Hello,

We fit out and look after small server cabinets in clinics and branch offices across North America. We want our own rack/tower uninterruptible power supply, 50,000 a year, at about $300 ex works.

Each one backs up 1200 W (1300 VA) of servers at 120 V for four minutes, so that they can shut down. They tolerate a gap of 10 ms. At some sites the mains sits at 90 V or 130 V for hours; the servers must then still get 105 to 127 V without draining the battery. The unit plugs into a 15 A wall outlet. It needs at least six NEMA 5-15 outlets, in two or more groups that can be switched off separately.

It takes 2U of a 19-inch EIA-310 rack with 450 mm clear between the posts. It may reach 520 mm behind the rails' front face, cords aside, and 40 mm ahead of it, where the door closes. Our rail kit carries it on two M4 screws in each side, 238 mm behind the case's front and 56 mm apart about mid-height. A 200 N pull on the case must not bend its rack mounting. The same unit also stands upright beside a desk, with its controls still readable. Two people lift it, so 28 kg at most.

The rooms reach 40 °C and have little cooling. On normal mains it may give off 50 W. Air goes in at the front and out at the back, at most 20 K warmer on battery.

One person changes the battery from the front while the servers run. Nothing they lift may exceed 13 kg, and no finger may reach mains voltage.

It must take our monitoring card: 56 x 24 mm, 94 mm deep, with an edge tongue 5 mm off its middle and two M3 screws 74 mm apart. We will have the unit listed to UL 1778.

Regards

# The design

**What 1200 W asks of the battery**

I rate the power stage at 1350 W, an eighth above the load, and allow 170 W of loss on battery. A 48 V lead-acid string is empty at about 41 V, so it gives 1520 / 41 = 37 A. A 24 V string would give 74 A, twice the current and four times the heat in the same lead. I choose 48 V, 8 AWG leads (4.4 A/mm² at 37 A) and a 60 A fuse.

Four minutes at 1370 W take 91 Wh. Four 12 V 9 Ah blocks hold 432 Wh nominal, but give far less at this rate, so I want that surplus. Lithium cells would be lighter. The $300 aim rules them out, and the 28 kg limit leaves room for lead.

**Correcting the mains without converting it twice**

A double converter leaves no gap, but at 95% a stage it loses 1200 / 0.9025 - 1200 = 130 W all day, against the 50 W allowed. The servers tolerate 10 ms, so the mains passes straight through and the inverter waits.

One transformer serves both duties. Its 27 V winding takes the inverter's output, and its taps at 92, 106 and 136 V correct the mains towards 120 V. At 90 V the lowest tap gives 117 V; the 106 V tap alone would give 102 V, too little. At 130 V the trim tap gives 115 V. Relays on the main board choose the tap, and others cut off the wall plug in an outage.

**Four blocks in a row**

A block measures 151 x 94 x 65 mm. Standing 94 mm high, it does not fit 2U, so it lies on its side. Two by two, even with their long sides front to back, the blocks and their terminals would take over 200 mm of the 430 mm inside width and leave less front for the air. In a row they make a cartridge 159 mm wide and 410 mm long on the left, and the right half is free from front to back.

Upright, the unit stands on its left side. The cartridge, nearly half the mass, is then lowest and rests on a steel liner. Four round dents in that side seat the feet.

Each unit comes with two feet in its box, as the bare case could tip onto someone. With the cartridge out, 14 kg are left, 6 of them in the transformer, 31 mm above the middle. The centre of mass is then 216 + 6 x 31 / 14 = 229 mm high, and the 87 mm wide case would tip at 11 degrees. A foot is a 3 mm steel plate, 200 mm across the case and 140 mm along it. Two tabs, 60 mm long and 40 mm high, are bent up from it and hold the case between them; two round bosses, 103 mm apart, sit in the dents. Rubber pads under its corners, 4 mm high and 90 mm from the middle, raise the tipping angle to 21 degrees (90 mm out, 236 mm up). If one foot took the whole 243 N, its tab would see 243 x 46 / (60 x 3² / 6) = 124 MPa, below the 140 MPa from which mild steel such as DC01 can yield.

**One straight stream of air**

At 20 K, 170 W needs 170 / (1.2 x 1005 x 0.02) = 7 l/s. Air enters through the grille and 88 vents in the front frame (39 cm²). The bay wall and a baffle lead it past both sides of the transformer, then over the heat sinks and out at the rear. Above the main board 76 mm of height remains, so an 80 mm fan does not fit. Two 60 mm fans do, with 46 l/s of free flow together.

**Changing the battery under load**

The bezel pulls off, together with its two snap arms. The plug's tail stands 15 mm out of the case for finger and thumb. One slotted captive screw frees the cartridge, which slides on four ribs in the floor with 1 mm of play at each side. Two lugs on its lid take the fingers. Its leads hang in a slack loop before its nose, so the plug can be drawn first. The mains keeps feeding the servers throughout.

With the plug out, its opening would let a finger in beside the transformer. A sleeve of 1.2 mm steel, welded to the bay wall, closes the way from the front frame to the socket's mouth. It is 20 x 36 mm outside, little more than the socket behind it. The air keeps 10 mm between sleeve and transformer, and the full 30 mm below the sleeve.

**Controls that turn with the case**

The display is a square block, 63.8 mm across, in a square opening of the bezel. Four threads in the frame, each 36 mm from its middle, take its two screws in either position. The same parts then serve rack and tower.

**Holding it in the rack**

The ears are 2.5 mm steel. If one takes the whole 200 N, its weakest section, beside the bezel's catch, sees 200 x 15.3 / (56 x 2.5² / 6) = 52 MPa; their steel, DC01, can yield from 140 MPa. The case's 1.2 mm sheet would reach about 240 MPa and could yield. The ears unscrew for use as a tower.

**Live heat sinks**

Eight MOSFETs sit bare on four aluminium channels, two on each. The channels also carry the current, up to 57 A to the winding, so no insulating pads stand in the heat's way. Their screws come within 2 mm of the steel floor under the board, and a polycarbonate film covers the floor there.

**Making 50,000 a year**

- The case is 1.2 mm galvanised steel, stamped and bent. Drawn collars give the thin sheet enough thread. The welded case is powder-coated as one; the rear panel, lid, ears and feet are coated separately.
- Bezel and display housing are moulded in PC-ABS V0, the battery tray and lid in ABS V0. They need draft, even walls and rounded inside corners.
- The keypad is compression-moulded silicone.
- The heat sinks are stamped and tin-plated. At 200,000 a year a bent channel avoids sawing and drilling extrusions.

Batteries, transformer, fans, outlets, breaker, cord, fuses, battery connectors, the feet's rubber pads and fasteners are bought.

**Order of assembly**

1. Press studs, nuts and standoffs into the pan and the bay wall. Weld the plug's sleeve to the bay wall, then weld in liner, bay wall, baffle and front frame; set one rivet between frame and bay wall.
2. Stick down the film; bolt on the battery sockets and the rear feed's fuse.
3. Lower in the main board with its sinks, then the transformer, and bolt on the power leads.
4. Fit out and wire the rear panel on the bench; screw it in and connect it.
5. Add the card, display, lid and ears.
6. Fill and close the cartridge, slide it in, screw it, plug it, and snap on the bezel. Pack the feet with the unit.

**Check against the brief**

- 1200 W for four minutes: to be tested at the blocks' real discharge rate.
- Gap of 10 ms: to be tested; I expect 2 to 6 ms.
- 105 to 127 V from 90 to 130 V mains: met for the voltage, by the tap ratios. At 90 V the full load cannot be held for hours, as the next line shows.
- 15 A wall outlet: at 120 V the load takes 1300 / 120 = 10.8 A, and losses and charging bring it to about 12 A, which leaves no margin; to be tested. Missed in a long sag: 1300 / 90 = 14.4 A, with losses and charging on top, can trip the 15 A breaker, and exceeds the 12 A that such a circuit should carry continuously. The controller then pauses charging. If the current still stays above 12 A, it warns the servers over the monitoring card and, four minutes later, switches off the outlet groups one after the other, the group of four last, until the current is down to 12 A. Question to the buyer: can these sites have a 20 A circuit, with plug, cord and breaker to suit, or is 12 x 90 = 1080 VA, losses included, enough there? A 20 A circuit should carry 16 A continuously; whether 14.4 A plus losses stays below that is to be tested.
- Outlets: met, eight in three groups (four, two and two).
- Rack: met. The case is 87.8 mm high over its lid screws (2U is 88.9 mm) and 443 mm wide over the ears' screws (450 mm clear). From the rails' face it reaches 466 mm back (of 520 mm) and 32 mm forward (of 40 mm).
- Rail kit: met, four M4 nuts at the given places.
- 200 N pull: met by calculation for the ear, 52 of 140 MPa. Not shown for the 1.2 mm side of the case behind its screws: alone it would see 200 x 17.2 / (86 x 1.2² / 6) = 167 MPa and could yield. How far the front frame and the flanges relieve it must be worked out, and a backing plate added if that is too little; then it is to be tested.
- Upright use: met for the controls, as the display turns by 90 degrees. On its feet the unit tips at 21 degrees by calculation; this is to be tested by tilting with the cartridge out, when the centre of mass is highest.
- 28 kg: met in the rack, 24.8 kg. On its feet it comes to about 26 kg, an estimate too near the limit to settle it; a complete unit, with cord, leads and the main board's parts, must be weighed.
- 50 W on mains: to be tested; I expect 39 W.
- 20 K on battery: to be tested with grille, vents, sleeve and guards in the stream; I expect 15 K.
- Rooms at 40 °C: to be tested; the heat shortens the life of lead-acid blocks, so the interval for changing them must be worked out from their maker's data.
- Battery change by one person from the front: met. The cartridge weighs about 11 kg of the 13 kg allowed, 10.2 kg of it blocks.
- No finger at mains voltage: to be tested. Vents and guards are too small for a finger. The weak spot is the opening before the battery socket, about 19 x 34 mm. With the plug out, a finger could reach in towards the transformer's wrapped winding. The sleeve bars its way; its widest gap, behind the front frame, is 4 mm.
- Monitoring card: met, with 0.5 mm of play at each side.
- UL 1778: to be tested.
- $300: not costed. Lead-acid blocks, a single transformer, stamped sheet and bent sinks serve it, but parts and labour must be priced at 50,000 a year before release.

The model that follows shows the unit as it goes into a rack, without the feet from its box. Any 20 A parts wait for the buyer's answer.

design.py (build123d, millimetres) builds the pieces and their assembly, and ends with product, the parts list, where each made piece names the folder of its shop programs. Its other words: bodies: what moves as one, the first standing still; joins: how the copies of a body hold; joints: a tree, each at 0 in the pose drawn; after: joints that move first; stops: copies that meet at the end of a range; cables: drawn only; order: each copy with the way it comes from, and how far; show: about six seconds of the product at work; comes_out: pulls right out; beside: lies by the product; in_place: wound, tied or threaded where it sits; limbs: a latch, tab or flap that bends as part of its piece; yearly: how many are made in a year; spec: the ratings, loads, sizes and flows of such a product; tools: tool points with their payload. Part 1 of 2:

FILE: design.py
"""2U rack/tower line-interactive UPS, 1500 VA, 120 V, with a 48 V battery cartridge."""
import math

from build123d import *


# Case: x across, y back from the ears' face, z up
W, D, H = 432, 460, 87
T = 1.2  # sheet, and its inside bend radius
BEND = 2 * T
ROLL = 0.2  # the punches enter the case's sheets from outside: they roll that edge over and leave the burr inside
SKIN_W, SKIN_D = W - 2 * T, D - T  # the lid's sides, and the rear of lid and pan, end where their inner edges close on a bend
MID, INSIDE, DECK = H / 2, W / 2 - T, H - T  # half height, inner face of a side, underside of the lid
LAP = 14  # flanges that are welded or screwed
STRIP, LID_GAP = 8, 0.6  # the frame's top edge, ahead of the lid
LID_LIP = (-26, 200)  # stiffens the lid's free front edge
COLLAR = {3: 1.1}  # height of tapped collars
CLINCH = {4: 5.4, 5: 6.4}  # holes of self-clinching nuts
CLEAR = {3: 3.4, 4: 4.5}
REAR_ROW, SIDE_ROWS = 451.5, (MID - 28, MID + 28)
LID_SCREWS = [(x, y) for x in (-207.5, 207.5) for y in (18, REAR_ROW)]
WALL_SCREW, PANEL_SCREW = (-58, 45), (-65, REAR_ROW)  # through the lid
FLOOR_SCREWS, SUNK = [(x, REAR_ROW) for x in (-130, -40, 90)], (5, 0.8)  # into the rear panel, and their flush heads
RIVET, RIVET_HOLES = (-53, 80.2), (2.8, 2.5)  # holes in the frame, with play for the welding jig, and in the bay wall
EAR_SCREWS = [(y, z) for y in (22, 38) for z in SIDE_ROWS]
CLEAT_SCREWS = [(238, z) for z in SIDE_ROWS]  # take the cleats of the four-post rail kit, on which the case lies in a rack
SIDE_STUDS, FLOOR_STUD, LID_STUD, PANEL_STUD = [(340, MID), (340, 61)], (150, 60), (150, 79), (-64, 58)  # earth
DENTS, DENT_D, DENT_H = [(y, 38) for y in (62, 165, 285, 388)], 20, 1.5  # seats of the tower feet, in the left side
CATCH_Y, CATCH_H = (11, 19), 31  # slots for the bezel's barbs
VENT, VENT_PITCH, VENT_COUNT, VENT_X = (9, 5), (12.5, 9), (11, 8), 43

# Ears: EIA-310, 2U
RACK_W, RACK_HOLES, RACK_ROWS, RACK_SLOT = 482.6, 465.1, (-38.1, -22.23, 22.23, 38.1), (10.5, 6.6)
EAR_T, EAR_LEG = 2.5, 46

# Battery bay
PACK_X, PACK_W, PACK_L = -129, 159, 410
RUNNERS, RUNNER, RUNNER_H = [(PACK_X + x, y) for x in (-50, 50) for y in (115, 310)], (8, 175), 4  # ribs in the floor
PACK_Z = T + RUNNER_H
BAY_X, BAY_Z, BAY_NOTCH = (-210, -28), (5, 77), ((-191, -98), 82)
LINER_X, WALL_X = PACK_X - PACK_W / 2 - 1, PACK_X + PACK_W / 2 + 1  # the faces that guide the cartridge
BAY_END = PACK_L + 1.5  # clear of the longest tray, which stops on its tab
LOCK = (-41, 32)  # the cartridge's screw, x and z
SOCKET, SOCKET_Z, SOCKET_Y, SOCKET_STUDS = (18, 66, 31), 60.5, (53, D - 1.5), (57, 19)  # studs: behind the mouth, apart
SLEEVE_Y, SLEEVE_Z = (5, SOCKET_Y[0] - 1), (43, BAY_Z[1])  # from behind the bay nut to the front socket's mouth; inside height
PLUG_L, PLUG_NOSE = 88, 20  # its tail stands out of the frame, for finger and thumb
FEED_FUSE, FEED_FUSE_AT, FEED_FUSE_STUDS = (18, 56, 20), (335, 67), 40  # guards the rear socket's feed

# Cartridge: x from its middle, y back from its face, z up from its underside
SHELL, DRAFT, SHUT_DRAFT = 2, 1, 3.5  # wall, its draft, and the lean of openings where the mould's halves meet
COVE, ROOT = SHELL / 2, SHELL / 4  # radii between walls, with one wall more outside, and at the foot of ribs and posts
SEAM, LID_TOP, RIDGE_TOP, RIDGE_W = 52, 70.5, 75.5, 52
NOSE_W, NOSE = 122, 13
BLOCK, GAP, BLOCK_PLAY = (151, 94, 65), 12.5, 0.75  # 12 V 9 Ah block on its side; room for its terminals; room at each face
BLOCK_TAB = (-50, 16, 6)  # x of its tip, z from the middle, height
GAPS = [PACK_L / 2 + side * (BLOCK[1] + GAP / 2 + BLOCK_PLAY) for side in (-1, 1)]
WELLS = [(x, y) for x in (-68, 68) for y in GAPS]
POSTS = [(-11, -3.8), *WELLS]
LUGS, LUG_W, LUG_T, LUG_Z = (-44, 44), 8, 3, (59, 66)
HOOD_X, HOOD, OUTLET_X, OUTLET_Z, OUTLET_W = (-5, 26), 5, 5, 66, 12.5  # where the leads come out
TIE_Y, LOOP_Y, LOOP_Z, LOOP_R = 0.35 - HOOD, -NOSE - 2.8, 35, 15  # the tie's front, and the leads' slack loop
LEAD_R, HOOD_R, HAIRPIN_R = 15, 11, 8.5  # the leads' bends between the blocks, at the hood, and from the tie to the fuse
TAB = (LOCK[0] - PACK_X, LOCK[1] - PACK_Z)
TAB_T, TAB_R, TAB_RIM, FERRULE = 2.5, 10, 12, 8.2
FUSE, FUSE_X, FUSE_Y, FUSE_TABS = (34, 12.5, 28), 12, -3.3, (-5, 5)

# Bezel, grille and display: x across, y up from half height, z forward from the ears' face
WALL, BEZEL_DRAFT, BEZEL_COVE = 2.5, 3.5, 0.9  # the cove rounds its inside corners
RAIL, CREASE, CROWN, HOLLOW = 32, 26, 29.5, 21  # half height of the scoop; depth at its edge, on the band, in the scoop
CROWN_R = (RAIL**2 + (CROWN - CREASE) ** 2) / (2 * (CROWN - CREASE))
SCOOP_R = (RAIL**2 + (CREASE - HOLLOW) ** 2) / (2 * (CREASE - HOLLOW))
PANEL_X, BAND_W, WINDOW = 160, 86, 64
COLLAR_Z = 17.5  # back of the collars round both openings
GRILLE_X, GRILLE_W, GRILLE_H, GRILLE_T = -49, 310, 58, 0.8
SLOT, SLOT_PITCH, SLOT_ROWS, SLOT_COLUMNS = (6.2, 1.8), (8.6, 3.1), 17, 35
GRILLE_SEAT = HOLLOW - GRILLE_T
GRILLE_RIBS = (-150, -90, -30, 30, 90, 150)
GRILLE_TABS, GRILLE_TAB = (-135, -45, 45, 135), (6, 3)  # width, length folded over
GRILLE_ARC = 14  # degrees each way
PANEL, PANEL_Z, PANEL_WALL, FACE_T = 63.4, 25.5, 1.5, 2
PANEL_EARS, PANEL_EAR_R = (-36, 36), 4.2  # screwed on across, or upright for a tower
KEYS = [(0, 26, 56, 5), *[(x, y, 25, 5) for y in (-14.5, -23) for x in (-15.25, 15.25)]]  # x, y, length, height
KEY_PROUD, KEY_STROKE = 1.2, 0.8
LAMPS, LAMP = [(x, 20) for x in (-19.5, -6.5, 6.5, 19.5)], (3, 1.5)
GLASS, LCD, LCD_Y = (50, 14), (53, 20, 4.5), 1.5
LCD_PINS = [(2 * k - 5, LCD_Y + 8) for k in range(6)]
BOARD_T, MAT_Z, MAT, MAT_T = 1.6, 17, 60, 1  # the LCD stays 1 mm short of the window
RIBBON, RIBBON_Y, RIBBON_HOLE = (20, 8), -4, 22

# Power stage
TRAFO, CORE, COIL, TRAFO_FEET = (31, 86), (96, 100, 80), (62, 140, 62), (80, 116)
TRAFO_STUDS = [(TRAFO[0] + i * TRAFO_FEET[0] / 2, TRAFO[1] + j * TRAFO_FEET[1] / 2) for i in (-1, 1) for j in (-1, 1)]
BAFFLE_X, BAFFLE_Y = 110, (16, 150)
BOARD_X, BOARD_Y, BOARD_Z = (-22, 200), (160, D - 1.7), 8
BOARD_TOP = BOARD_Z + BOARD_T
STANDOFFS = [(x, y) for x in (-16, 115) for y in (166, 302)] + [(-16, 425), (88, 425), (194, 441), (178, 185), (178, 262)]
SINKS, SINK_Y, SINK, SINK_T = (-8, 24, 56, 88), 250, (21, 90, 55), 2.5  # battery plus, phase A, phase B, battery plus
SINK_FEET, SINK_BOLT, SINK_COLLAR = (-35, 35), 13.5, {3: 1.5, 4: 1.8}
TUBE_LUGS, PALM_T, TUBE_LUG_L = {"power": (11, 7), "winding": (12, 9)}, 2, 24  # for 8 and 6 AWG: width, barrel
FETS, FET_HOLE, FET_PITCH, FET_LEG = (-15, 15), 20, 5.45, 2.5  # TO-247
MINUS = [(0, 172), (0, 190)]
TAPS = {"T120": (165, 250), "T136": (165, 266), "T92": (165, 310), "T106": (165, 323), "N": (190, 300)}
FEEDS = {"G1": (165, 190), "G2": (165, 205), "G3": (165, 220), "N": (190, 205)}
MAINS = {"L_IN": (193, 420), "N_IN": (184, 430), "PE": (190, 395)}
HEADERS = {"panel": (108, 180), "card": (100, 345), "coil": (98, 168)}

# Rear panel
OUTLETS, OUTLET = (-190, -158, -126, -94), (24, 54, 20)  # NEMA 5-15R, two in each
OUTLET_TABS = {"L": (6, 15), "N": (-6, 0), "PE": (6, -15)}
FLAG = (14, 6, 12.5)  # a receptacle's barrel: long, across, behind the outlet
SNAP = T + 0.3  # from flange to barb, for the sheet and its two coats
FANS, FAN, FAN_T, FAN_HOLES, FAN_BORE, FAN_HUB = (4, 65), 60, 25, 50, 57, 31
GUARD, GUARD_PITCH = 5, 6.3
PORTS = {"serial": (112, 15, 13), "usb": (140, 13, 12), "epo": (165, 11, 13)}  # x, width, height
JACK_PEGS = [(PORTS["serial"][0] + x, BOARD_Y[1] - 7.65) for x in (-5.715, 5.715)]  # RJ45
CARD_X, CARD_Z, CARD, CARD_SCREWS = 141, 65.2, (56, 94, 24), (-37, 37)
GUIDE_Y, GUIDE_Z = 356.3, CARD_Z - CARD[2] / 2 - T  # its socket stays 1 mm short of the card, which seats on the rear panel
EDGE, TONGUE, TONGUE_X = (38, 10, 8), (30, 1.6, 7), -5  # off the middle, so a card that is upside down stays out
CLIPS = [(135, 441, GUIDE_Z), *[(x, 451.75, DECK - T) for x in (80, -10)]]
CORD, CORD_D, BUSH = (198, 25), 9.2, (15.9, 14.3)
BREAKER_AT, BREAKER = (198, 62), (15, 22, 28)
BOND_SCREW = (-62, 20)
WALL_PLUG = (60, 540, 13.5)

X, Y, Z = Vector(1, 0, 0), Vector(0, 1, 0), Vector(0, 0, 1)
CUT, ON_BASE = Mode.SUBTRACT, (Align.CENTER, Align.CENTER, Align.MIN)
FRONT = Plane((0, 0, 0), X, -Y)  # sketched in x and z


def block(x, y, z, mode=Mode.ADD):
    """A box between two values on each axis."""
    with Locations((sum(x) / 2, sum(y) / 2, sum(z) / 2)):
        Box(*(abs(b - a) for a, b in (x, y, z)), mode=mode)


def about(middle, size):
    return middle - size / 2, middle + size / 2


def drafted(at, size, z, draft=DRAFT, corner=0, mode=Mode.ADD):
    """A rectangle at z[0] that narrows on its way to z[1]."""
    with BuildSketch(Plane((*at, z[0]), X, Z if z[1] > z[0] else -Z)) as base:
        RectangleRounded(*size, corner) if corner else Rectangle(*size)
    extrude(base.sketch, abs(z[1] - z[0]), taper=draft, mode=mode)


def edges_at(z, select=Select.ALL):
    """The edges of the piece in hand that lie at that height."""
    return [edge for edge in edges(select) if all(abs((edge @ u).Z - z) < 0.01 for u in (0, 0.5, 1))]


def rounds(plane, spots, d, span, mode=CUT, top=None):
    """Holes or pins square to the plane, from span[0] to span[1]; top: the far diameter of a cone."""
    with Locations(*[plane.location * Pos(*spot, span[0]) for spot in spots]):
        if top:
            Cone(d / 2, top / 2, span[1] - span[0], align=ON_BASE, mode=mode)
        else:
            Cylinder(d / 2, span[1] - span[0], align=ON_BASE, mode=mode)


def windows(plane, spots, size, corner=1, depth=3):
    """Rounded rectangles through a sheet that lies at the plane."""
    with BuildSketch(plane.offset(-depth)) as holes:
        with Locations(*spots):
            RectangleRounded(*size, corner)
    extrude(holes.sketch, 2 * depth, mode=CUT)


def collars(plane, spots, thread, sheet, heights=COLLAR):
    """Tapped collars that rise from sheet[1], in a sheet whose other face is sheet[0]."""
    tip = sheet[1] + math.copysign(heights[thread], sheet[1] - sheet[0])
    rounds(plane, spots, thread + abs(sheet[1] - sheet[0]), sorted((sheet[1], tip)), Mode.ADD)
    rounds(plane, spots, thread, sorted((sheet[0], tip)))


def countersinks(plane, spots):
    """For flush screws M3, in a sheet whose outside is the plane."""
    rounds(plane, spots, SUNK[0], (0, SUNK[1]), top=CLEAR[3])
    rounds(plane, spots, CLEAR[3], (0, T))


def flange(corner, out, up, length, reach, t=T):
    """A square bend and its leg. corner: middle of the outside edge; the sheet runs out to it, the leg reaches up from it."""
    with BuildSketch(Plane(corner, out, out.cross(up))) as section:
        with Locations((-2 * t, 2 * t)):
            Circle(2 * t)
            Circle(t, mode=CUT)
        Rectangle(2 * t, 2 * t, align=(Align.MAX, Align.MIN), mode=Mode.INTERSECT)
        with Locations((0, 2 * t)):
            Rectangle(t, reach - 2 * t, align=(Align.MAX, Align.MIN))
    extrude(section.sketch, length / 2, both=True)


def emboss(plane, size, h, corner):
    """A pressed swell with a flat top, on a sheet whose underside is the plane."""
    for level, mode in ((T, Mode.ADD), (0, CUT)):
        with BuildSketch(plane.offset(level)) as foot:
            RectangleRounded(size[0] + 2 * h, size[1] + 2 * h, corner + h) if corner else Circle(size / 2 + h)
        extrude(foot.sketch, h, taper=45, mode=mode)


# ---- Sheet metal

def make_pan(rolled=True):
    with BuildPart() as pan:
        block(about(0, W - 2 * BEND), (0, SKIN_D), (0, T))
        for side in (-1, 1):
            flange((side * W / 2, SKIN_D / 2, 0), X * side, Z, SKIN_D, DECK - BEND)
            flange((side * W / 2, (SKIN_D + 2.6) / 2, DECK), Z, -X * side, SKIN_D - 2.6, LAP)
            rounds(Plane.YZ, EAR_SCREWS + CLEAT_SCREWS, CLINCH[4], sorted((side * W / 2, side * INSIDE)))
            countersinks(Plane((side * W / 2, REAR_ROW, MID), Y, -X * side), [(0, z - MID) for z in SIDE_ROWS])
            windows(Plane.YZ.offset(side * INSIDE), [(sum(CATCH_Y) / 2, MID)], (CATCH_Y[1] - CATCH_Y[0], CATCH_H))
        collars(Plane.XY, LID_SCREWS, 3, (DECK, DECK - T))
        countersinks(Plane.XY, FLOOR_SCREWS)
        rounds(Plane.YZ, SIDE_STUDS, 4, (INSIDE, W / 2))
        rounds(Plane.XY, [FLOOR_STUD], 4, (0, T))
        rounds(Plane.XY, TRAFO_STUDS, 5, (0, T))
        rounds(Plane.XY, STANDOFFS, 4.2, (0, T))
        for x, y in RUNNERS:
            emboss(Plane((x, y, 0)), RUNNER, RUNNER_H, 3)
        for y, z in DENTS:
            emboss(Plane((-W / 2, y, z), Y, X), DENT_D, DENT_H, 0)
        if rolled:
            sides, ends = pan.edges().group_by(Axis.X), pan.edges().group_by(Axis.Y)
            outside = sides[0] + sides[-1] + edges_at(0)
            chamfer([edge for edge in ends[0] + ends[-1] if edge in outside], ROLL)
    return pan.part


def make_frame(rolled=True):
    half, notch = INSIDE - BEND, about(MID, CATCH_H + 1)
    with BuildPart() as frame:
        block((-half, half), (0, T), (T + BEND, H - BEND))
        flange((0, 0, H), Z, Y, 2 * half, STRIP)
        flange((0, 0, T), -Z, Y, 2 * half, LAP)
        for side in (-1, 1):
            for low, high in ((T + BEND, notch[0]), (notch[1], DECK - BEND)):
                flange((side * INSIDE, 0, (low + high) / 2), X * side, Y, high - low, LAP)
            block((side * (half - 1.5), side * W), (0, T), notch, CUT)  # the bezel's arms pass here
        with BuildSketch(FRONT):
            with Locations((sum(BAY_X) / 2, sum(BAY_Z) / 2)):
                RectangleRounded(BAY_X[1] - BAY_X[0], BAY_Z[1] - BAY_Z[0], 1)
            with Locations((sum(BAY_NOTCH[0]) / 2, BAY_NOTCH[1] - 5)):
                RectangleRounded(BAY_NOTCH[0][1] - BAY_NOTCH[0][0], 10, 1)
            with Locations((-half, MID)):
                Rectangle(10, CATCH_H + 1)
            with Locations((VENT_X, MID)), GridLocations(*VENT_PITCH, *VENT_COUNT):
                RectangleRounded(*VENT, 0.6)
            with Locations((PANEL_X, MID)):
                RectangleRounded(RIBBON_HOLE, RIBBON_HOLE, 3)
            with Locations(RIVET):
                Circle(RIVET_HOLES[0] / 2)
        extrude(amount=-T, mode=CUT)
        collars(FRONT, [at for ear in PANEL_EARS for at in ((PANEL_X + ear, MID), (PANEL_X, MID + ear))], 3, (0, -T))
        if rolled:
            rim = frame.faces().sort_by(Axis.Y)[0].outer_wire().edges()
            bay = rim.filter_by_position(Axis.X, BAY_X[0] - 0.1, BAY_X[1] + 0.1).filter_by_position(Axis.Z, BAY_Z[0] - 0.1, BAY_NOTCH[1] + 0.1)
            chamfer([*bay, max(edges_at(H), key=lambda edge: edge.center().Y)], ROLL)
    return frame.part


def make_rear_panel(rolled=True):
    half, face, sheet = INSIDE - BEND, FRONT.offset(-D), (0, T)
    guard = [(GUARD_PITCH * i, GUARD_PITCH * j) for i in range(-4, 5) for j in range(-4, 5) if math.hypot(i, j) < 4.6]
    with BuildPart() as panel:
        block((-half, half), (D - T, D), (T + BEND, DECK - BEND))
        flange((0, D, DECK), Z, -Y, W - 2 * LAP - 1, LAP)
        flange((0, D, T), -Z, -Y, 2 * half, LAP)
        for side in (-1, 1):
            flange((side * INSIDE, D, (T + DECK) / 2), X * side, -Y, DECK - T - 2 * BEND, LAP)
            collars(Plane.YZ, [(REAR_ROW, z) for z in SIDE_ROWS], 3, (side * INSIDE, side * (INSIDE - T)))
        collars(Plane.XY, FLOOR_SCREWS, 3, (T, 2 * T))
        collars(Plane.XY, [PANEL_SCREW], 3, (DECK, DECK - T))
        windows(face, [(x, MID) for x in OUTLETS], OUTLET[:2], 0.6)
        windows(face, [(x + u, MID + v) for x in FANS for u, v in guard], (GUARD, GUARD), 0.6)
        windows(face, [(WALL_X + T + SOCKET[0] / 2, SOCKET_Z)], (SOCKET[0] + 1, SOCKET[2] + 1))
        windows(face, [(CARD_X, CARD_Z)], (CARD[0] + 1, CARD[2] + 0.6), 0.6)
        windows(face, [BREAKER_AT], BREAKER[:2], 0.6)
        for x, wide, high in PORTS.values():
            windows(face, [(x, BOARD_TOP + high / 2)], (wide, high))
        rounds(face, fan_screws(), 5.3, sheet)
        rounds(face, [(CARD_X + x, CARD_Z) for x in CARD_SCREWS], CLEAR[3], sheet)
        with BuildSketch(face):
            with Locations(CORD):
                Circle(BUSH[0] / 2)
                Rectangle(*BUSH, mode=Mode.INTERSECT)
        extrude(amount=T, mode=CUT)
        rounds(face, [BOND_SCREW], CLINCH[4], sheet)
        rounds(face, [PANEL_STUD], 4, sheet)
        if rolled:
            openings = panel.faces().sort_by(Axis.Y)[-1].inner_wires()
            chamfer([edge for wire in openings for edge in wire.edges() if not edge.is_closed], ROLL)
    return panel.part


def fan_screws():
    return [(x + i * FAN_HOLES / 2, MID + j * FAN_HOLES / 2) for x in FANS for i in (-1, 1) for j in (-1, 1)]


def socket_studs():
    sockets = [(y, z) for y in (SOCKET_Y[0] + SOCKET_STUDS[0], SOCKET_Y[1] - SOCKET_STUDS[0]) for z in about(SOCKET_Z, SOCKET_STUDS[1])]
    return sockets + [(y, FEED_FUSE_AT[1]) for y in about(FEED_FUSE_AT[0], FEED_FUSE_STUDS)]


def make_bay_wall():
    right, low, high = WALL_X + T, T + BEND, DECK - BEND
    with BuildPart() as wall:
        block((WALL_X, right), (T + BEND, BAY_END - T), (low, high))
        flange((right, BAY_END / 2, DECK), Z, -X, BAY_END - 2 * 16, LAP + 2)
        flange((WALL_X, BAY_END / 2, T), -Z, X, BAY_END - 2 * 16, LAP)
        flange((WALL_X, T, (low + 43) / 2), -Y, X, 43 - low, 22)  # takes the cartridge's screw
        flange((right, T, RIVET[1]), -Y, -X, 2 * (high - RIVET[1]), 12)  # takes the rivet
        flange((right, BAY_END + T, (low + high) / 2), Y, -X, high - low, right + INSIDE - BEND)  # shuts the bay off from the outlets
        flange((-INSIDE, BAY_END, (low + high) / 2), -X, Y, high - low, LAP)
        collars(Plane.XY, [WALL_SCREW], 3, (DECK, DECK - T))
        rounds(FRONT, [LOCK], CLINCH[4], (-BEND, -T))
        rounds(FRONT, [RIVET], RIVET_HOLES[1], (-BEND, -T))
        rounds(Plane.YZ, socket_studs(), 3, (WALL_X, right))
    return wall.part


def make_bay_liner():
    """Guides the cartridge past the side's screws, and carries it in a tower."""
    start, end = 26, PACK_L - 1
    with BuildPart() as liner:
        block((LINER_X - T, LINER_X), (2, end), (T + BEND, DECK - T - BEND))
        for out, z in ((-Z, T), (Z, DECK - T)):
            flange((LINER_X - T, (start + end) / 2, z), out, X, end - start, 12)
        windows(Plane.YZ.offset(LINER_X), [(0, MID)], (2 * CATCH_Y[1] + 6, CATCH_H + 3))  # the bezel's arm bends into it
    return liner.part


def make_air_baffle():
    """With the bay wall, it leads the air from the vents along both sides of the transformer."""
    with BuildPart() as baffle:
        block((BAFFLE_X, BAFFLE_X + T), BAFFLE_Y, (T + BEND, DECK - BEND))
        for out, z in ((-Z, T), (Z, DECK)):
            flange((BAFFLE_X + T, sum(BAFFLE_Y) / 2, z), out, -X, BAFFLE_Y[1] - BAFFLE_Y[0], LAP)
    return baffle.part

def make_plug_sleeve():
    """With the bay wall, it keeps a finger that reaches in for the plug away from the transformer."""
    left, right, low, high = WALL_X + T, BAY_X[1] + T, SLEEVE_Z[0] - T, SLEEVE_Z[1] + T
    middle, length = sum(SLEEVE_Y) / 2, SLEEVE_Y[1] - SLEEVE_Y[0]
    with BuildPart() as sleeve:
        block((right - T, right), SLEEVE_Y, (low + BEND, high - BEND))
        flange((right, middle, low), -Z, -X, length, right - left - BEND)
        flange((right, middle, high), Z, -X, length, right - left - 0.3)
        flange((left, middle, low + T), -X, -Z, length, LAP)  # welded to the bay wall
    return sleeve.part


def make_lid(rolled=True):
    front, middle, length = STRIP + LID_GAP, sum(LID_LIP) / 2, LID_LIP[1] - LID_LIP[0]
    with BuildPart() as lid:
        with BuildSketch():
            with Locations((0, (SKIN_D + front) / 2)):
                RectangleRounded(SKIN_W, SKIN_D - front, 1)
            with Locations((middle, front)):
                Rectangle(length + 2 * T, 2 * BEND, mode=CUT)
            with Locations(*LID_SCREWS, WALL_SCREW, PANEL_SCREW):
                Circle(2, mode=CUT)
        extrude(amount=T)
        flange((middle, front, T), -Y, -Z, length, LAP)
        rounds(FRONT, [(LID_STUD[0], LID_STUD[1] - DECK)], 4, (-front - T, -front))
        if rolled:
            rim = lid.faces().sort_by(Axis.Z)[-1].outer_wire().edges()
            chamfer([edge for edge in rim if not front + T / 2 < edge.center().Y < front + 2 * BEND], ROLL)
    return lid.part


def make_ear():
    """Origin: where its face meets the case's side, at half height."""
    with BuildPart() as ear:
        block((0, EAR_T), (2 * EAR_T, EAR_LEG), about(0, H))
        flange((0, 0, 0), -Y, X, H, (RACK_W - W) / 2, EAR_T)
        fillet(ear.edges().filter_by(Axis.Y).group_by(Axis.X)[-1] + ear.edges().filter_by(Axis.X).group_by(Axis.Y)[-1], 3)
        with BuildSketch(FRONT):
            with Locations(*[((RACK_HOLES - W) / 2, z) for z in RACK_ROWS]):
                SlotOverall(*RACK_SLOT)
        extrude(amount=-EAR_T, mode=CUT)
        rounds(Plane.YZ, [(y, z - MID) for y, z in EAR_SCREWS], CLEAR[4], (0, EAR_T))
        windows(Plane.YZ, [(sum(CATCH_Y) / 2, 0)], (CATCH_Y[1] - CATCH_Y[0], CATCH_H))
    return ear.part

def make_card_guide():
    """A trough for the network card. Origin: under the card's middle line, on the rear panel."""
    half, length, top = CARD[0] / 2 + 0.5 + T, D - T - GUIDE_Y, CARD[2] + 0.6 + 2 * T
    high = top - BEND
    with BuildPart() as guide:
        block((BEND - half, half - BEND), (BEND - length, -BEND), (0, T))
        flange((0, -length, 0), -Y, Z, 2 * (half - BEND), high)
        for side in (-1, 1):
            flange((side * half, -length / 2, 0), X * side, Z, length - 2 * BEND, high)
            flange((side * half, -31, top), Z, -X * side, 50, 7)  # holds the card down
            flange((side * (half - T), 0, (high + 5) / 2), Y, X * side, high - 5, LAP - 0.5)
        windows(FRONT.offset(length), [(TONGUE_X, T + CARD[2] / 2)], EDGE[:2], 0.6)
        collars(FRONT, [(x, T + CARD[2] / 2) for x in CARD_SCREWS], 3, (0, T))
    return guide.part


def make_heat_sink():
    """A live channel that cools two MOSFETs and takes a lead. Origin: foot of the MOSFETs' face."""
    wide, long, high = SINK
    with BuildPart() as sink:
        block((0, SINK_T), about(0, long), (2 * SINK_T, high - 2 * SINK_T))
        flange((0, 0, 0), -Z, X, long, wide, SINK_T)
        flange((0, 0, high), Z, X, long, wide, SINK_T)
        fillet(sink.edges().filter_by(Axis.Z).group_by(Axis.X)[-1], 2)
        collars(Plane.XY, [(SINK_BOLT, y) for y in SINK_FEET], 4, (0, SINK_T), SINK_COLLAR)
        rounds(Plane.XY, [(SINK_BOLT, 0)], CLINCH[5], (high - SINK_T, high))
        collars(Plane.YZ, [(y, FET_HOLE) for y in FETS], 3, (0, SINK_T), SINK_COLLAR)
    return sink.part


def grille_rim():
    """Length of the rim's straight part, from its bend down to the ribs, and of the run that leads to that bend."""
    a, r, bend = math.radians(GRILLE_ARC), SCOOP_R + GRILLE_T / 2, 1.5 * GRILLE_T
    run = (GRILLE_H / 2 - 2 * GRILLE_T - (r + bend) * math.sin(a)) / math.cos(a)
    return HOLLOW + SCOOP_R - (r + bend) * math.cos(a) + run * math.sin(a) - GRILLE_SEAT, run


def grille_slots():
    """Each slot's x, and its place along the curve."""
    rows = range(-(SLOT_ROWS // 2), SLOT_ROWS // 2 + 1)
    return [((k - (SLOT_COLUMNS - 1 - row % 2) / 2) * SLOT_PITCH[0], row * SLOT_PITCH[1]) for row in rows for k in range(SLOT_COLUMNS - row % 2)]


def make_grille(folded=True):
    rim, run = grille_rim()
    r, bend, edge = SCOOP_R + GRILLE_T / 2, 1.5 * GRILLE_T, (GRILLE_H - GRILLE_T) / 2
    drop = GRILLE_SEAT - COLLAR_Z - GRILLE_T + 0.3
    with BuildPart() as grille:
        with BuildSketch(Plane.YZ):
            with BuildLine():
                curve = CenterArc((0, HOLLOW + SCOOP_R), r, -90, GRILLE_ARC)
                lead = PolarLine(curve @ 1, run, GRILLE_ARC)
                turn = JernArc(lead @ 1, lead % 1, bend, -90 - GRILLE_ARC)
                PolarLine(turn @ 1, rim, -90)
            trace(line_width=GRILLE_T)
        extrude(amount=GRILLE_W / 2, both=True)
        with BuildSketch(*[Plane.YZ.offset(x) for x in GRILLE_TABS]):  # folded over behind the bezel
            with BuildLine():
                stem = PolarLine((edge, GRILLE_SEAT), drop + (0 if folded else bend * math.pi / 2 + GRILLE_TAB[1]), -90)
                if folded:
                    PolarLine(JernArc(stem @ 1, stem % 1, bend, 90) @ 1, GRILLE_TAB[1], 0)
            trace(line_width=GRILLE_T)
        extrude(amount=GRILLE_TAB[0] / 2, both=True)
        mirror(about=Plane.XZ)
        with BuildSketch(*[Plane(Pos(x, 0, HOLLOW + SCOOP_R) * Rot(math.degrees(s / r), 0, 0) * Pos(0, 0, 1 - r)) for x, s in grille_slots()]):
            SlotOverall(*SLOT)
        extrude(amount=-2, mode=CUT)
    return grille.part


def make_insulator():
    """Self-adhesive film between floor and main board."""
    with BuildPart() as film:
        with BuildSketch():
            with Locations((sum(BOARD_X) / 2, (BOARD_Y[0] + D - LAP) / 2 - 2)):
                RectangleRounded(BOARD_X[1] - BOARD_X[0] + 2, D - LAP - BOARD_Y[0] + 2, 3)
            with Locations(*[spot for spot in STANDOFFS if spot[1] < D - LAP]):
                Circle(2.5, mode=CUT)
        extrude(amount=0.5)
    return film.part


# ---- Mouldings

def bezel_body(inset=0):
    """The bezel's outside, or with an inset the room in it."""
    with BuildPart() as body:
        for x, wide, scooped in ((0, W, True), (PANEL_X, BAND_W + 0.5, False)):
            with BuildPart() as length:
                with BuildSketch(Plane.YZ) as profile:
                    Trapezoid(H - 2 * inset, 40, 90 - BEZEL_DRAFT, align=(Align.CENTER, Align.MIN))
                    with Locations((0, CROWN - CROWN_R)):
                        Circle(CROWN_R - inset, mode=Mode.INTERSECT)
                    fillet(profile.vertices().sort_by(Axis.Y)[-2:], 3.5 - inset)
                    if scooped:
                        with Locations((0, HOLLOW + SCOOP_R)):
                            Circle(SCOOP_R + inset, mode=CUT)
                extrude(amount=W, both=True)
                drafted((x, 0), (wide - 2 * inset, 2 * H), (0, 40), mode=Mode.INTERSECT)
                if inset:
                    ends = length.faces().sort_by(Axis.X)
                    fillet([edge for end in (ends[0], ends[-1]) for edge in end.edges().sort_by(Axis.Z)[1:]], BEZEL_COVE)
    return body.part


def grille_opening():
    with BuildPart() as opening:
        drafted((GRILLE_X, 0), (GRILLE_W + 0.8, GRILLE_H + 0.7), (CROWN, COLLAR_Z), corner=0.6)
    return opening.part


def make_bezel():
    tip, play, barb = -CATCH_Y[1] + 1, 0.5, 1.8
    root, foot = INSIDE - play, play - CATCH_Y[0]
    with BuildPart() as room:
        add(bezel_body(WALL))
        for x, size in ((GRILLE_X, (GRILLE_W + 4.6, GRILLE_H + 4.6)), (PANEL_X, (WINDOW + 4.4, WINDOW + 4.4))):
            drafted((x, 0), size, (CROWN, COLLAR_Z), corner=WALL, mode=CUT)
            fillet(room.edges(Select.NEW), BEZEL_COVE)
    with BuildPart() as arms:  # they spring into the slots of the case's sides, and ride out on a 45 degree ramp
        with BuildSketch(Plane.XZ):
            Polygon((root, HOLLOW - 0.5), (root - 1.5, HOLLOW - 0.5), (root - 1, tip), (root - 0.2, tip), (root + barb, foot - barb - 0.7),
                    (root + barb, foot - barb), (root, foot), align=None)
            mirror(about=Plane.YZ)
        extrude(amount=CATCH_H, both=True)
        drafted((0, 0), (2 * W, CATCH_H + 0.2), (HOLLOW, tip), mode=Mode.INTERSECT)
        with BuildSketch(Plane.YZ):  # tapered tips find the frame's notches
            Polygon((CATCH_H / 2 - 3, tip), (CATCH_H / 2 + 1, tip), (CATCH_H / 2 + 1, tip + 6), align=None)
            mirror(about=Plane.YZ)
        extrude(amount=W, both=True, mode=CUT)
    with BuildPart() as bezel:
        add(bezel_body())
        add([room.part, grille_opening()], mode=CUT)
        drafted((PANEL_X, 0), (WINDOW + 0.4, WINDOW + 0.4), (COLLAR_Z, CROWN + 1), corner=1, mode=CUT)
        drafted((PANEL_X, 0), (WINDOW + 2.8, WINDOW + 2.8), (COLLAR_Z, COLLAR_Z + 2.4), 30, 2.2, CUT)  # leads the window over the display
        for x in GRILLE_RIBS:
            drafted((GRILLE_X + x, 0), (2, GRILLE_H + 2), (COLLAR_Z, GRILLE_SEAT))
        add(arms.part)
    return bezel.part


def housing_body():
    with BuildPart() as body:
        drafted((0, 0), (PANEL + 0.4, PANEL + 0.4), (0, PANEL_Z), 0.6, 1.5)
        drafted((0, 0), (PANEL_EARS[1] - PANEL_EARS[0] + 2 * PANEL_EAR_R, 12), (0, WALL), corner=4)
    return body.part


def make_display_housing():
    inner, back = PANEL + 0.4 - 2 * PANEL_WALL, PANEL_Z - FACE_T
    with BuildPart() as room:
        drafted((0, 0), (inner, inner), (0, back), 0.6)
        fillet(edges_at(back), PANEL_WALL / 2)
        for y in (15, -9.8, -27.8):  # ribs that press the keypad on the board
            drafted((0, y), (inner + 1, 1.2), (back, MAT_Z + MAT_T - 0.25), 0.6, mode=CUT)
            fillet(room.edges(Select.NEW).filter_by_position(Axis.Z, MAT_Z + MAT_T, back + 1), PANEL_WALL / 4)
        drafted((0, 0), (inner, inner), (0, back), 0.6, 0.6, Mode.INTERSECT)
    with BuildPart() as housing:
        add(housing_body())
        add(room.part, mode=CUT)
        for x, y, long, high in KEYS:
            drafted((x, y), (long + 0.5, high + 0.5), (back, PANEL_Z), 0, 0.8, CUT)
        for lamp in LAMPS:
            drafted(lamp, (LAMP[0] + 0.2, LAMP[1] + 0.2), (back, PANEL_Z), 0, 0.6, CUT)
        drafted((0, LCD_Y), (GLASS[0] + 0.2, GLASS[1] + 0.2), (back, PANEL_Z), 0, 0.6, CUT)
        rounds(Plane.XY, [(x, 0) for x in PANEL_EARS], CLEAR[3], (0, WALL))
    return housing.part


def back_body():
    with BuildPart() as body:
        drafted((0, 0), (MAT + 0.2, MAT + 0.2), (MAT_Z - BOARD_T, 0), corner=3)
        fillet(edges_at(0), 1.5 * PANEL_WALL)
    return body.part


def make_display_back():
    """Its rim carries the panel board."""
    with BuildPart() as back:
        add(back_body())
        drafted((0, 0), (MAT + 0.2 - 2 * PANEL_WALL,) * 2, (MAT_Z - BOARD_T, PANEL_WALL), corner=3 - PANEL_WALL, mode=CUT)
        fillet(edges_at(PANEL_WALL), PANEL_WALL / 2)
        windows(Plane.XY, [(0, RIBBON_Y)], RIBBON, 2)  # smaller than the frame's hole, so it guards the ribbon
    return back.part


def make_window():
    with BuildPart() as window:
        drafted((0, 0), (LCD[0], GLASS[1] + 4), (0, -1), corner=1)
        drafted((0, 0), GLASS, (0, FACE_T), corner=0.6)
    return window.part


def make_light_pipe():
    """Origin: the inside of the housing's face."""
    with BuildPart() as pipe:
        drafted((0, 0), (LAMPS[-1][0] - LAMPS[0][0] + 7, 3.4), (0, -1.2), corner=0.6)
        for x, _ in LAMPS:
            drafted((x, 0), LAMP, (0, FACE_T), corner=0.6)
            drafted((x, 0), (4, 3), (0, MAT_Z + MAT_T - PANEL_Z + FACE_T), corner=0.6)  # stands over its lamp
    return pipe.part


def keypad_body():
    with BuildPart() as body:
        drafted((0, 0), (MAT, MAT), (0, MAT_T), 0, 1)
        for x, y, long, high in KEYS:
            drafted((x, y), (long + 2, high + 2), (MAT_T, MAT_T + 1), 45, 1.8)
            drafted((x, y), (long, high), (MAT_T + 1, PANEL_Z + KEY_PROUD - MAT_Z), 0.5, 0.8)
        fillet(body.faces().group_by(Axis.Z)[-1].edges(), 0.5)
    return body.part


def make_keypad():
    """Each key stands on a thin web that returns it; the carbon-printed rib under it closes a contact on the board."""
    with BuildPart() as keypad:
        add(keypad_body())
        for x, y, long, high in KEYS:
            drafted((x, y), (long + 0.9, high + 0.9), (0, MAT_T), 0, 1.4, CUT)
            drafted((x, y), (long + 0.9, high + 0.9), (MAT_T, MAT_T + 1), 45, 1.4, CUT)
            drafted((x, y), (long - 10, 2.4), (MAT_T + 1, KEY_STROKE), corner=0.6)
        windows(Plane.XY, [(0, LCD_Y)], (LCD[0] + 0.6, LCD[1] + 0.6), 0.5, MAT_T)
        windows(Plane.XY, LAMPS, (3, 1.8), 0.3, MAT_T)
    return keypad.part


def pack_shape(inset, to):
    """The cartridge's plan at the seam, drawn to the height to."""
    drafted((0, PACK_L / 2), (PACK_W - 2 * inset, PACK_L - 2 * inset), (SEAM, to), corner=4 - inset)


def nose_shape(inset, to):
    with BuildSketch(Plane((0, 0, SEAM), X, Z if to > SEAM else -Z)) as plan:
        Trapezoid(NOSE_W - 2 * inset, 2 * (NOSE - inset), 88, rotation=180 if to > SEAM else 0)
        fillet(plan.vertices(), 4 - inset)
    extrude(plan.sketch, abs(to - SEAM), taper=DRAFT)


def tray_shape(inset=0):
    """The tray's outside, or with an inset the room in it."""
    with BuildPart() as shape:
        pack_shape(inset, inset)
        nose_shape(inset, inset)
        fillet(shape.edges(Select.NEW).filter_by_position(Axis.Z, SHELL + 1, SEAM - 1), COVE + inset)
        fillet(edges_at(inset), COVE + SHELL - inset)
    return shape.part


def post_cores():
    rounds(Plane.XY, POSTS, 6, (0, SEAM - 14), top=4.6)


def tray_body():
    with BuildPart() as body:
        add(tray_shape())
        post_cores()
    return body.part


def make_battery_tray():
    start, back = NOSE_W / 2 - 16, Plane((0, T, TAB[1]), X, -Y)
    with BuildPart() as tray:
        for level, depth, radius, mode in ((0, TAB_RIM, TAB_R, Mode.ADD), (TAB_RIM, TAB_T - TAB_RIM, TAB_R - 2, CUT)):  # the tab and its rim
            with BuildSketch(Plane(back.origin - Y * level, X, -Y if depth > 0 else Y)):
                SlotCenterPoint(((start + TAB[0]) / 2, 0), (TAB[0], 0), 2 * radius)
            extrude(amount=abs(depth), taper=DRAFT, mode=mode)
        fillet(tray.faces().filter_by(Axis.Y).sort_by(Axis.Y)[1].edges(), COVE)
        with BuildSketch(back):
            with Locations((TAB[0] - 24, -3.5), (TAB[0] - 24, 3.5)):
                Rectangle(34, 2)
        extrude(amount=TAB_RIM - 1, taper=DRAFT)
        fillet(tray.edges(Select.NEW), ROOT)
        rounds(back, [(TAB[0], 0)], FERRULE - 0.1, (0, TAB_T))
        add(tray_body())
        fillet(tray.edges(Select.NEW), ROOT)
        add(tray_shape(SHELL), mode=CUT)
        rounds(Plane.XY, POSTS, 10, (SHELL, SEAM), Mode.ADD, 8.2)
        fillet([edge for edge in edges_at(SHELL, Select.LAST) if edge.center().Y > NOSE], ROOT)
        post_cores()
        rounds(Plane.XY, POSTS, 2.1, (SEAM - 14, SEAM), top=2.4)
        for y in GAPS:  # ribs that keep the blocks apart
            for x in (-30, 30):
                drafted((x, y), (1.6, GAP - 2 * BLOCK_PLAY), (SHELL, SHELL + 10), 0.6)
        drafted((FUSE_X + FUSE[0] / 2 + 1.3, 6.2 - NOSE), (1.6, 9), (SHELL, 20), 0.6)  # the fuse stands between it and the front post
    return tray.part


def lid_shape(inset=0):
    """The lid's outside, or with an inset the room in it."""
    with BuildPart() as shape:
        pack_shape(inset, LID_TOP - inset)
        fillet(edges_at(LID_TOP - inset), COVE + SHELL - inset)
        with BuildPart():  # ridge and hood
            with BuildSketch(Plane.XY.offset(SEAM)) as plan:
                with Locations((0, PACK_L / 2)):
                    Rectangle(RIDGE_W - 2 * inset, PACK_L - 1 - 2 * inset)
                with Locations((sum(HOOD_X) / 2, 0)):
                    Rectangle(HOOD_X[1] - HOOD_X[0] - 2 * inset, 2 * (HOOD + 2 - inset))
                nook, *corners = plan.vertices().sort_by_distance((HOOD_X[0], SHELL, 0))
                fillet(corners, 4 - inset)
                fillet(plan.vertices().sort_by_distance(nook)[0], 2 + inset)
            extrude(amount=RIDGE_TOP - inset - SEAM, taper=DRAFT)
            fillet(edges_at(RIDGE_TOP - inset), COVE + SHELL - inset)
        fillet(shape.edges(Select.NEW).filter_by_position(Axis.Z, SEAM + 1, RIDGE_TOP), COVE + inset / 2)
    return shape.part


def lid_body():
    with BuildPart() as body:
        add(lid_shape())
        nose_shape(0, SEAM + SHELL)
        rounds(Plane.XY, WELLS, 6.6, (SEAM + SHELL, LID_TOP), top=7.2)
    return body.part


def lid_openings():
    """The room under each lug, open through the ledge, and the leads' outlet."""
    tip, top = LUG_T + 1.1 - NOSE, LUG_Z[1] - LUG_T
    with BuildPart() as openings:
        with BuildSketch(Plane.YZ) as side:
            Polygon((-NOSE - 1, SEAM), (0.5, SEAM), (0.3, top), (tip + 0.1, top), (tip, LUG_Z[0]), (-NOSE, LUG_Z[0]), align=None)
            fillet(side.vertices().group_by(Axis.Y)[-1], COVE)
        extrude(amount=NOSE_W / 2, both=True)
        with BuildPart(mode=Mode.INTERSECT):
            for x in LUGS:
                drafted((x, 0), (LUG_W + 1.5, 3 * NOSE), (SEAM, top), SHUT_DRAFT)
        drafted((OUTLET_X, -HOOD), (OUTLET_W, 6.4), (SEAM, LID_TOP), SHUT_DRAFT)
    return openings.part


def make_battery_lid():
    with BuildPart() as room:
        add(lid_shape(SHELL))
        rounds(Plane.XY, WELLS, 10.2, (SEAM, LID_TOP), top=11)
        fillet(edges_at(LID_TOP - SHELL, Select.LAST), ROOT)
    with BuildPart() as lid:
        add(lid_body())
        for x in LUGS:  # a hand draws the cartridge by them
            drafted((x, 1 - NOSE / 2), (LUG_W, NOSE), LUG_Z)
        fillet(lid.edges().filter_by(Axis.X).filter_by_position(Axis.Z, LUG_Z[1], LUG_Z[1] + 0.1).group_by(Axis.Y)[0], 2)
        add([room.part, lid_openings()], mode=CUT)
        rounds(Plane.XY, POSTS, CLEAR[3], (SEAM, SEAM + SHELL))
    return lid.part


# ---- Boards

def fet_legs():
    return [(x - FET_LEG, SINK_Y + y + k * FET_PITCH) for x in SINKS for y in FETS for k in (-1, 0, 1)]


def sink_feet():
    return [(x + SINK_BOLT, SINK_Y + y) for x in SINKS for y in SINK_FEET]


def make_main_board():
    with BuildPart() as board:
        block(BOARD_X, BOARD_Y, (0, BOARD_T))
        for spots, d in ((STANDOFFS, 3.2), (sink_feet(), 4.3), (fet_legs(), 1.5), (JACK_PEGS, 3.2)):
            rounds(Plane.XY, spots, d, (0, BOARD_T))
    return board.part


def make_panel_board():
    with BuildPart() as board:
        block(about(0, MAT), about(0, MAT), (0, BOARD_T))
        rounds(Plane.XY, LCD_PINS, 0.8, (0, BOARD_T))
    return board.part


# ---- Bought parts

def make_screw(d, length, head, high, recess="cross"):
    with BuildPart() as screw:
        Cylinder(head / 2, high, align=ON_BASE)
        fillet(screw.edges().sort_by(Axis.Z)[-1], high * 0.55)
        rounds(Plane.XY, [(0, 0)], d, (-length, 0), Mode.ADD)
        with BuildSketch(Plane.XY.offset(high)):
            if recess == "hex":
                RegularPolygon(1, 6, major_radius=False)
            else:
                Rectangle(head if recess == "slot" else d, d / 4)
                if recess == "cross":
                    Rectangle(d / 4, d)
        extrude(amount=-max(high * 0.55, 1.2), mode=CUT)
    return screw.part


def make_sunk_screw():
    """M3x5 with an undercut countersunk head. Origin: the top of its head."""
    with BuildPart() as screw:
        rounds(Plane.XY, [(0, 0)], CLEAR[3], (-SUNK[1], 0), Mode.ADD, SUNK[0])
        rounds(Plane.XY, [(0, 0)], 3, (-5, 0), Mode.ADD)
        for size in ((2.6, 0.7), (0.7, 2.6)):
            Box(*size, 2.4, mode=CUT)
    return screw.part

def make_captive_screw():
    """Its neck floats 0.8 each way in the ferrule's lip, a ring keeps it there, and its point finds the nut."""
    with BuildPart() as screw:
        add(make_screw(3, 7, 10, 3, "slot"))
        rounds(Plane.XY, [(0, 0)], 5.2, (-7, -6), Mode.ADD)
        rounds(Plane.XY, [(0, 0)], 4, (-11, -7), Mode.ADD)
        rounds(Plane.XY, [(0, 0)], 0.8, (-13, -11), Mode.ADD, 3.2)
    return screw.part


def make_rivet():
    """A blind rivet, set through two sheets."""
    with BuildPart() as rivet:
        rounds(Plane.XY, [(0, 0)], 5, (0, 0.8), Mode.ADD, 3.4)
        rounds(Plane.XY, [(0, 0)], 2.4, (-2 * T, 0), Mode.ADD)
        rounds(Plane.XY, [(0, 0)], 2.6, (-2 * T - 2.4, -2 * T), Mode.ADD, 3.5)
        rounds(Plane.XY, [(0, 0)], 1.5, (-0.5, 0.8))
    return rivet.part


def make_ring(outside, bore, high):
    with BuildPart() as ring:
        Cylinder(outside / 2, high, align=ON_BASE)
        if bore:
            Hole(bore / 2)
    return ring.part


def make_lock_nut(d, flats, hexagon, high):
    with BuildPart() as nut:
        with BuildSketch():
            RegularPolygon(flats / 2, 6, major_radius=False)
        extrude(amount=hexagon)
        Cylinder(flats / 2 - 0.2, high, align=ON_BASE)
        Hole(d / 2)
    return nut.part


def make_clinch_nut(d, outside):
    with BuildPart() as nut:
        Cylinder(outside / 2, 2, align=ON_BASE)
        rounds(Plane.XY, [(0, 0)], CLINCH[d], (-0.9, 0), Mode.ADD)
        Hole(d / 2)
    return nut.part


def make_tie():
    """Drawn tight round both leads where they cross inside the hood; wider than their slot, it takes a pull on the plug."""
    with BuildPart() as tie:
        with BuildSketch():
            SlotOverall(12.4, 7.2)
            with Locations((7.6, 0)):
                Rectangle(4.4, 4.6)
            SlotOverall(10.2, 5, mode=CUT)
        extrude(amount=2.5)
    return tie.part


def make_ferrule():
    """The fixed half of the captive screw. Origin: the tab's front."""
    with BuildPart() as ferrule:
        Cylinder(5, 5, align=ON_BASE)
        rounds(Plane.XY, [(0, 0)], FERRULE, (-TAB_T, 0), Mode.ADD)
        Hole(2.3)
        rounds(Plane.XY, [(0, 0)], 6.8, (-TAB_T, 4))
    return ferrule.part


def make_lug():
    """Crimp ring terminal M4; the wire leaves along x."""
    with BuildPart() as lug:
        Cylinder(4.25, 0.8, align=ON_BASE)
        block((0, 9), about(0, 4.5), (0, 0.8))
        rounds(Plane.YZ, [(0, 3)], 6, (8, 18), Mode.ADD)
        Hole(2.15)
    return lug.part


def make_tube_lug(wide, barrel):
    """Crimp lug M5 of copper tube; the lead leaves along x."""
    with BuildPart() as lug:
        Cylinder(wide / 2, PALM_T, align=ON_BASE)
        block((0, 12), about(0, wide), (0, PALM_T))
        rounds(Plane.YZ, [(0, barrel / 2 + 0.2)], barrel, (9, TUBE_LUG_L), Mode.ADD)
        Hole(2.65)
    return lug.part


def make_flag():
    """Insulated receptacle whose leads leave sideways. Origin: the root of its tab."""
    with BuildPart() as flag:
        block(about(0, 9.5), about(0, 4), (-0.5, -FLAG[2]))
        rounds(Plane.YZ, [(0, -FLAG[2])], FLAG[1], about(0, FLAG[0]), Mode.ADD)
        block(about(0, 6.35), about(0, 0.8), (0, -8.5), CUT)
    return flag.part

def make_wire_clip():
    """Origin: the middle of its adhesive back; the leads run along x."""
    with BuildPart() as clip:
        block(about(0, 16), about(0, 11.5), (0, -1))
        block(about(0, 6), about(0, 11.5), (0, -8.4))
        block(about(0, 6), about(0, 9.7), (-1, -7.4), CUT)
        block(about(0, 6), (-4.85, -2.8), (-1, -8.4), CUT)
    return clip.part


def blades(spots, z):
    """Quick-connect tabs, 6.35 x 0.8."""
    for x, y in spots:
        block(about(x, 6.35), about(y, 0.8), z)


def snap_in(size, face):
    """A body that snaps into a cut-out of size[:2] in the sheet. Origin: the sheet's outside."""
    drafted((0, 0), (size[0] + 3, size[1] + 3), (0, face), 0, 1.5)
    drafted((0, 0), (size[0] - 0.3, size[1] - 0.3), (0, -size[2]), 0, 0.6)
    with BuildSketch(Plane.YZ) as barbs:
        Polygon((size[1] / 2 - 0.2, -SNAP), (size[1] / 2 - 0.2, -7), (size[1] / 2 + 0.5, -SNAP), align=None)
        mirror(about=Plane.YZ)
    extrude(barbs.sketch, 4, both=True)


def make_outlet():
    with BuildPart() as outlet:
        snap_in(OUTLET, 2)
        blades(OUTLET_TABS.values(), (-OUTLET[2], -OUTLET[2] - 8))
        for y in (-9, 19.5):  # NEMA 5-15R
            block(about(6.35, 2), about(y, 7), (2, -16.5), CUT)
            block(about(-6.35, 2), about(y, 8.6), (2, -16.5), CUT)
            rounds(Plane.XY, [(0, y - 11.9)], 5.2, (-19, 2))
    return outlet.part


def make_breaker():
    with BuildPart() as breaker:
        snap_in(BREAKER, 2)
        Cylinder(4, 7, align=ON_BASE)
        blades([(0, -6), (0, 6)], (-BREAKER[2], -BREAKER[2] - 8))
    return breaker.part


def make_edge_socket():
    """Its flange takes the card's push on the guide's end wall; a funnel leads the tongue in."""
    face, slot = TONGUE[2] + 0.5, (TONGUE[0] + 0.4, TONGUE[1] + 0.2)
    with BuildPart() as socket:
        snap_in(EDGE, face)
        drafted((0, 0), slot, (face, 0), 0, mode=CUT)
        drafted((0, 0), (slot[0] + 2.4, slot[1] + 2.4), (face, face - 2.4), 30, mode=CUT)
    return socket.part


def make_card():
    """Origin: the back of its plate."""
    with BuildPart() as card:
        block(about(-TONGUE_X, TONGUE[0]), about(0, TONGUE[1]), (-CARD[1] - TONGUE[2], -CARD[1]))
        chamfer(card.faces().sort_by(Axis.Z)[0].edges(), 0.5)
        drafted((0, 0), CARD[::2], (0, -CARD[1]), 0, 1)
        drafted((0, 0), (CARD_SCREWS[1] - CARD_SCREWS[0] + 9, 30), (0, 1), 0, 2)
        block(about(12, 11.9), about(1, 6.8), (-14, 1), CUT)  # RJ45
        block(about(12, 6.3), about(-3, 4), (-14, 1), CUT)
        rounds(Plane.XY, [(x, 0) for x in CARD_SCREWS], CLEAR[3], (0, 1))
    return card.part


def make_bushing():
    with BuildPart() as bushing:
        rounds(Plane.XY, [(0, 0)], BUSH[0] - 0.3, (-SNAP, 0), Mode.ADD)
        rounds(Plane.XY, [(0, 0)], BUSH[0] - 1.8, (-12, -SNAP), Mode.ADD, BUSH[0] + 1)
        Box(30, BUSH[1] - 0.3, 30, mode=Mode.INTERSECT)
        Cylinder(9.45, 8, align=ON_BASE)
        Hole(CORD_D / 2)
    return bushing.part


def make_wall_plug():
    """NEMA 5-15P. Origin: the middle of its face; the cord leaves along z."""
    with BuildPart() as plug:
        drafted((0, 0), (26, 27), (0, 26), 10, 8)
        rounds(Plane.XY, [(0, 0)], 14, (26, 46), Mode.ADD, 11.5)
        for x in (-6.35, 6.35):
            block(about(x, 1.5), about(5.2, 6.35), (-17.5, 0))
        rounds(Plane.XY, [(0, 5.2 - 11.9)], 4.75, (-20.6, 0), Mode.ADD)
    return plug.part


def make_fan_frame():
    """Origin: the outlet face; air flows towards -z."""
    with BuildPart() as frame:
        with BuildSketch(Plane.XY, Plane.XY.offset(FAN_T - 4)):
            RectangleRounded(FAN, FAN, 4)
        extrude(amount=4)
        Cylinder(FAN / 2 - 0.2, FAN_T, align=ON_BASE)
        Hole(FAN_BORE / 2)
        Cylinder(FAN_HUB / 2, 3, align=ON_BASE)
        with PolarLocations((FAN_BORE + FAN_HUB) / 4, 3, 90):
            Box((FAN_BORE - FAN_HUB) / 2 + 1.5, 3.8, 3, align=ON_BASE)
        with GridLocations(FAN_HOLES, FAN_HOLES, 2, 2):
            Hole(2.15)
    return frame.part


def make_fan_rotor():
    with BuildPart() as rotor:
        with PolarLocations(FAN_BORE / 2 - 8, 7), Locations(Location((0, 0, 14), (40, 0, 0))):
            Box(16, 22, 1.2)
        Cylinder(FAN_BORE / 2 - 0.8, 2 * FAN_T, mode=Mode.INTERSECT)
        rounds(Plane.XY, [(0, 0)], FAN_HUB, (3.4, FAN_T - 0.5), Mode.ADD)
    return rotor.part


def make_transformer():
    with BuildPart() as transformer:
        Box(*CORE, align=ON_BASE)
        with BuildSketch(Plane.XY.offset((CORE[2] - COIL[2]) / 2)):
            RectangleRounded(*COIL[:2], 16)
        extrude(amount=COIL[2])
        Box(CORE[0], TRAFO_FEET[1] + 16, 2, align=ON_BASE)
        with GridLocations(*TRAFO_FEET, 2, 2):
            Hole(2.75)
    return transformer.part


def make_mosfet():
    """TO-247. Origin: on the board, under its back face."""
    with BuildPart() as fet:
        block((-5, 0), about(0, 15.9), (FET_HOLE - 15, FET_HOLE + 6))
        for k in (-1, 0, 1):
            block(about(-FET_LEG, 0.6), about(k * FET_PITCH, 1.2), (-3, FET_HOLE - 15))
        rounds(Plane.YZ, [(0, FET_HOLE)], 3.6, (-5, 0))
    return fet.part


def make_lcd():
    with BuildPart() as lcd:
        block(about(0, LCD[0]), about(LCD_Y, LCD[1]), (0, LCD[2]))
        rounds(Plane.XY, LCD_PINS, 0.6, (-3, 0), Mode.ADD)
    return lcd.part


def make_battery():
    with BuildPart() as battery:
        Box(*BLOCK)
        fillet(battery.edges(), 2)
        tip, top = BLOCK_TAB[0], BLOCK[1] / 2 + BLOCK_TAB[2]
        for z in (-BLOCK_TAB[1], BLOCK_TAB[1]):  # tabs 6.35 x 0.8, bent to lie along the block
            block((tip - 10, tip - 9.2), (BLOCK[1] / 2, top), about(z, 6.35))
            block((tip - 10, tip), (top - 0.8, top), about(z, 6.35))
    return battery.part


def make_fuse():
    with BuildPart() as fuse:
        Box(*FUSE, align=ON_BASE)
        fillet(edges_at(0), 1)
        blades([(x, 0) for x in FUSE_TABS], (FUSE[2], FUSE[2] + 8))
    return fuse.part


def make_feed_fuse():
    with BuildPart() as fuse:
        Box(*FEED_FUSE)
        rounds(Plane.YZ, [(y, 0) for y in about(0, FEED_FUSE_STUDS)], CLEAR[3], about(0, FEED_FUSE[0]))
    return fuse.part
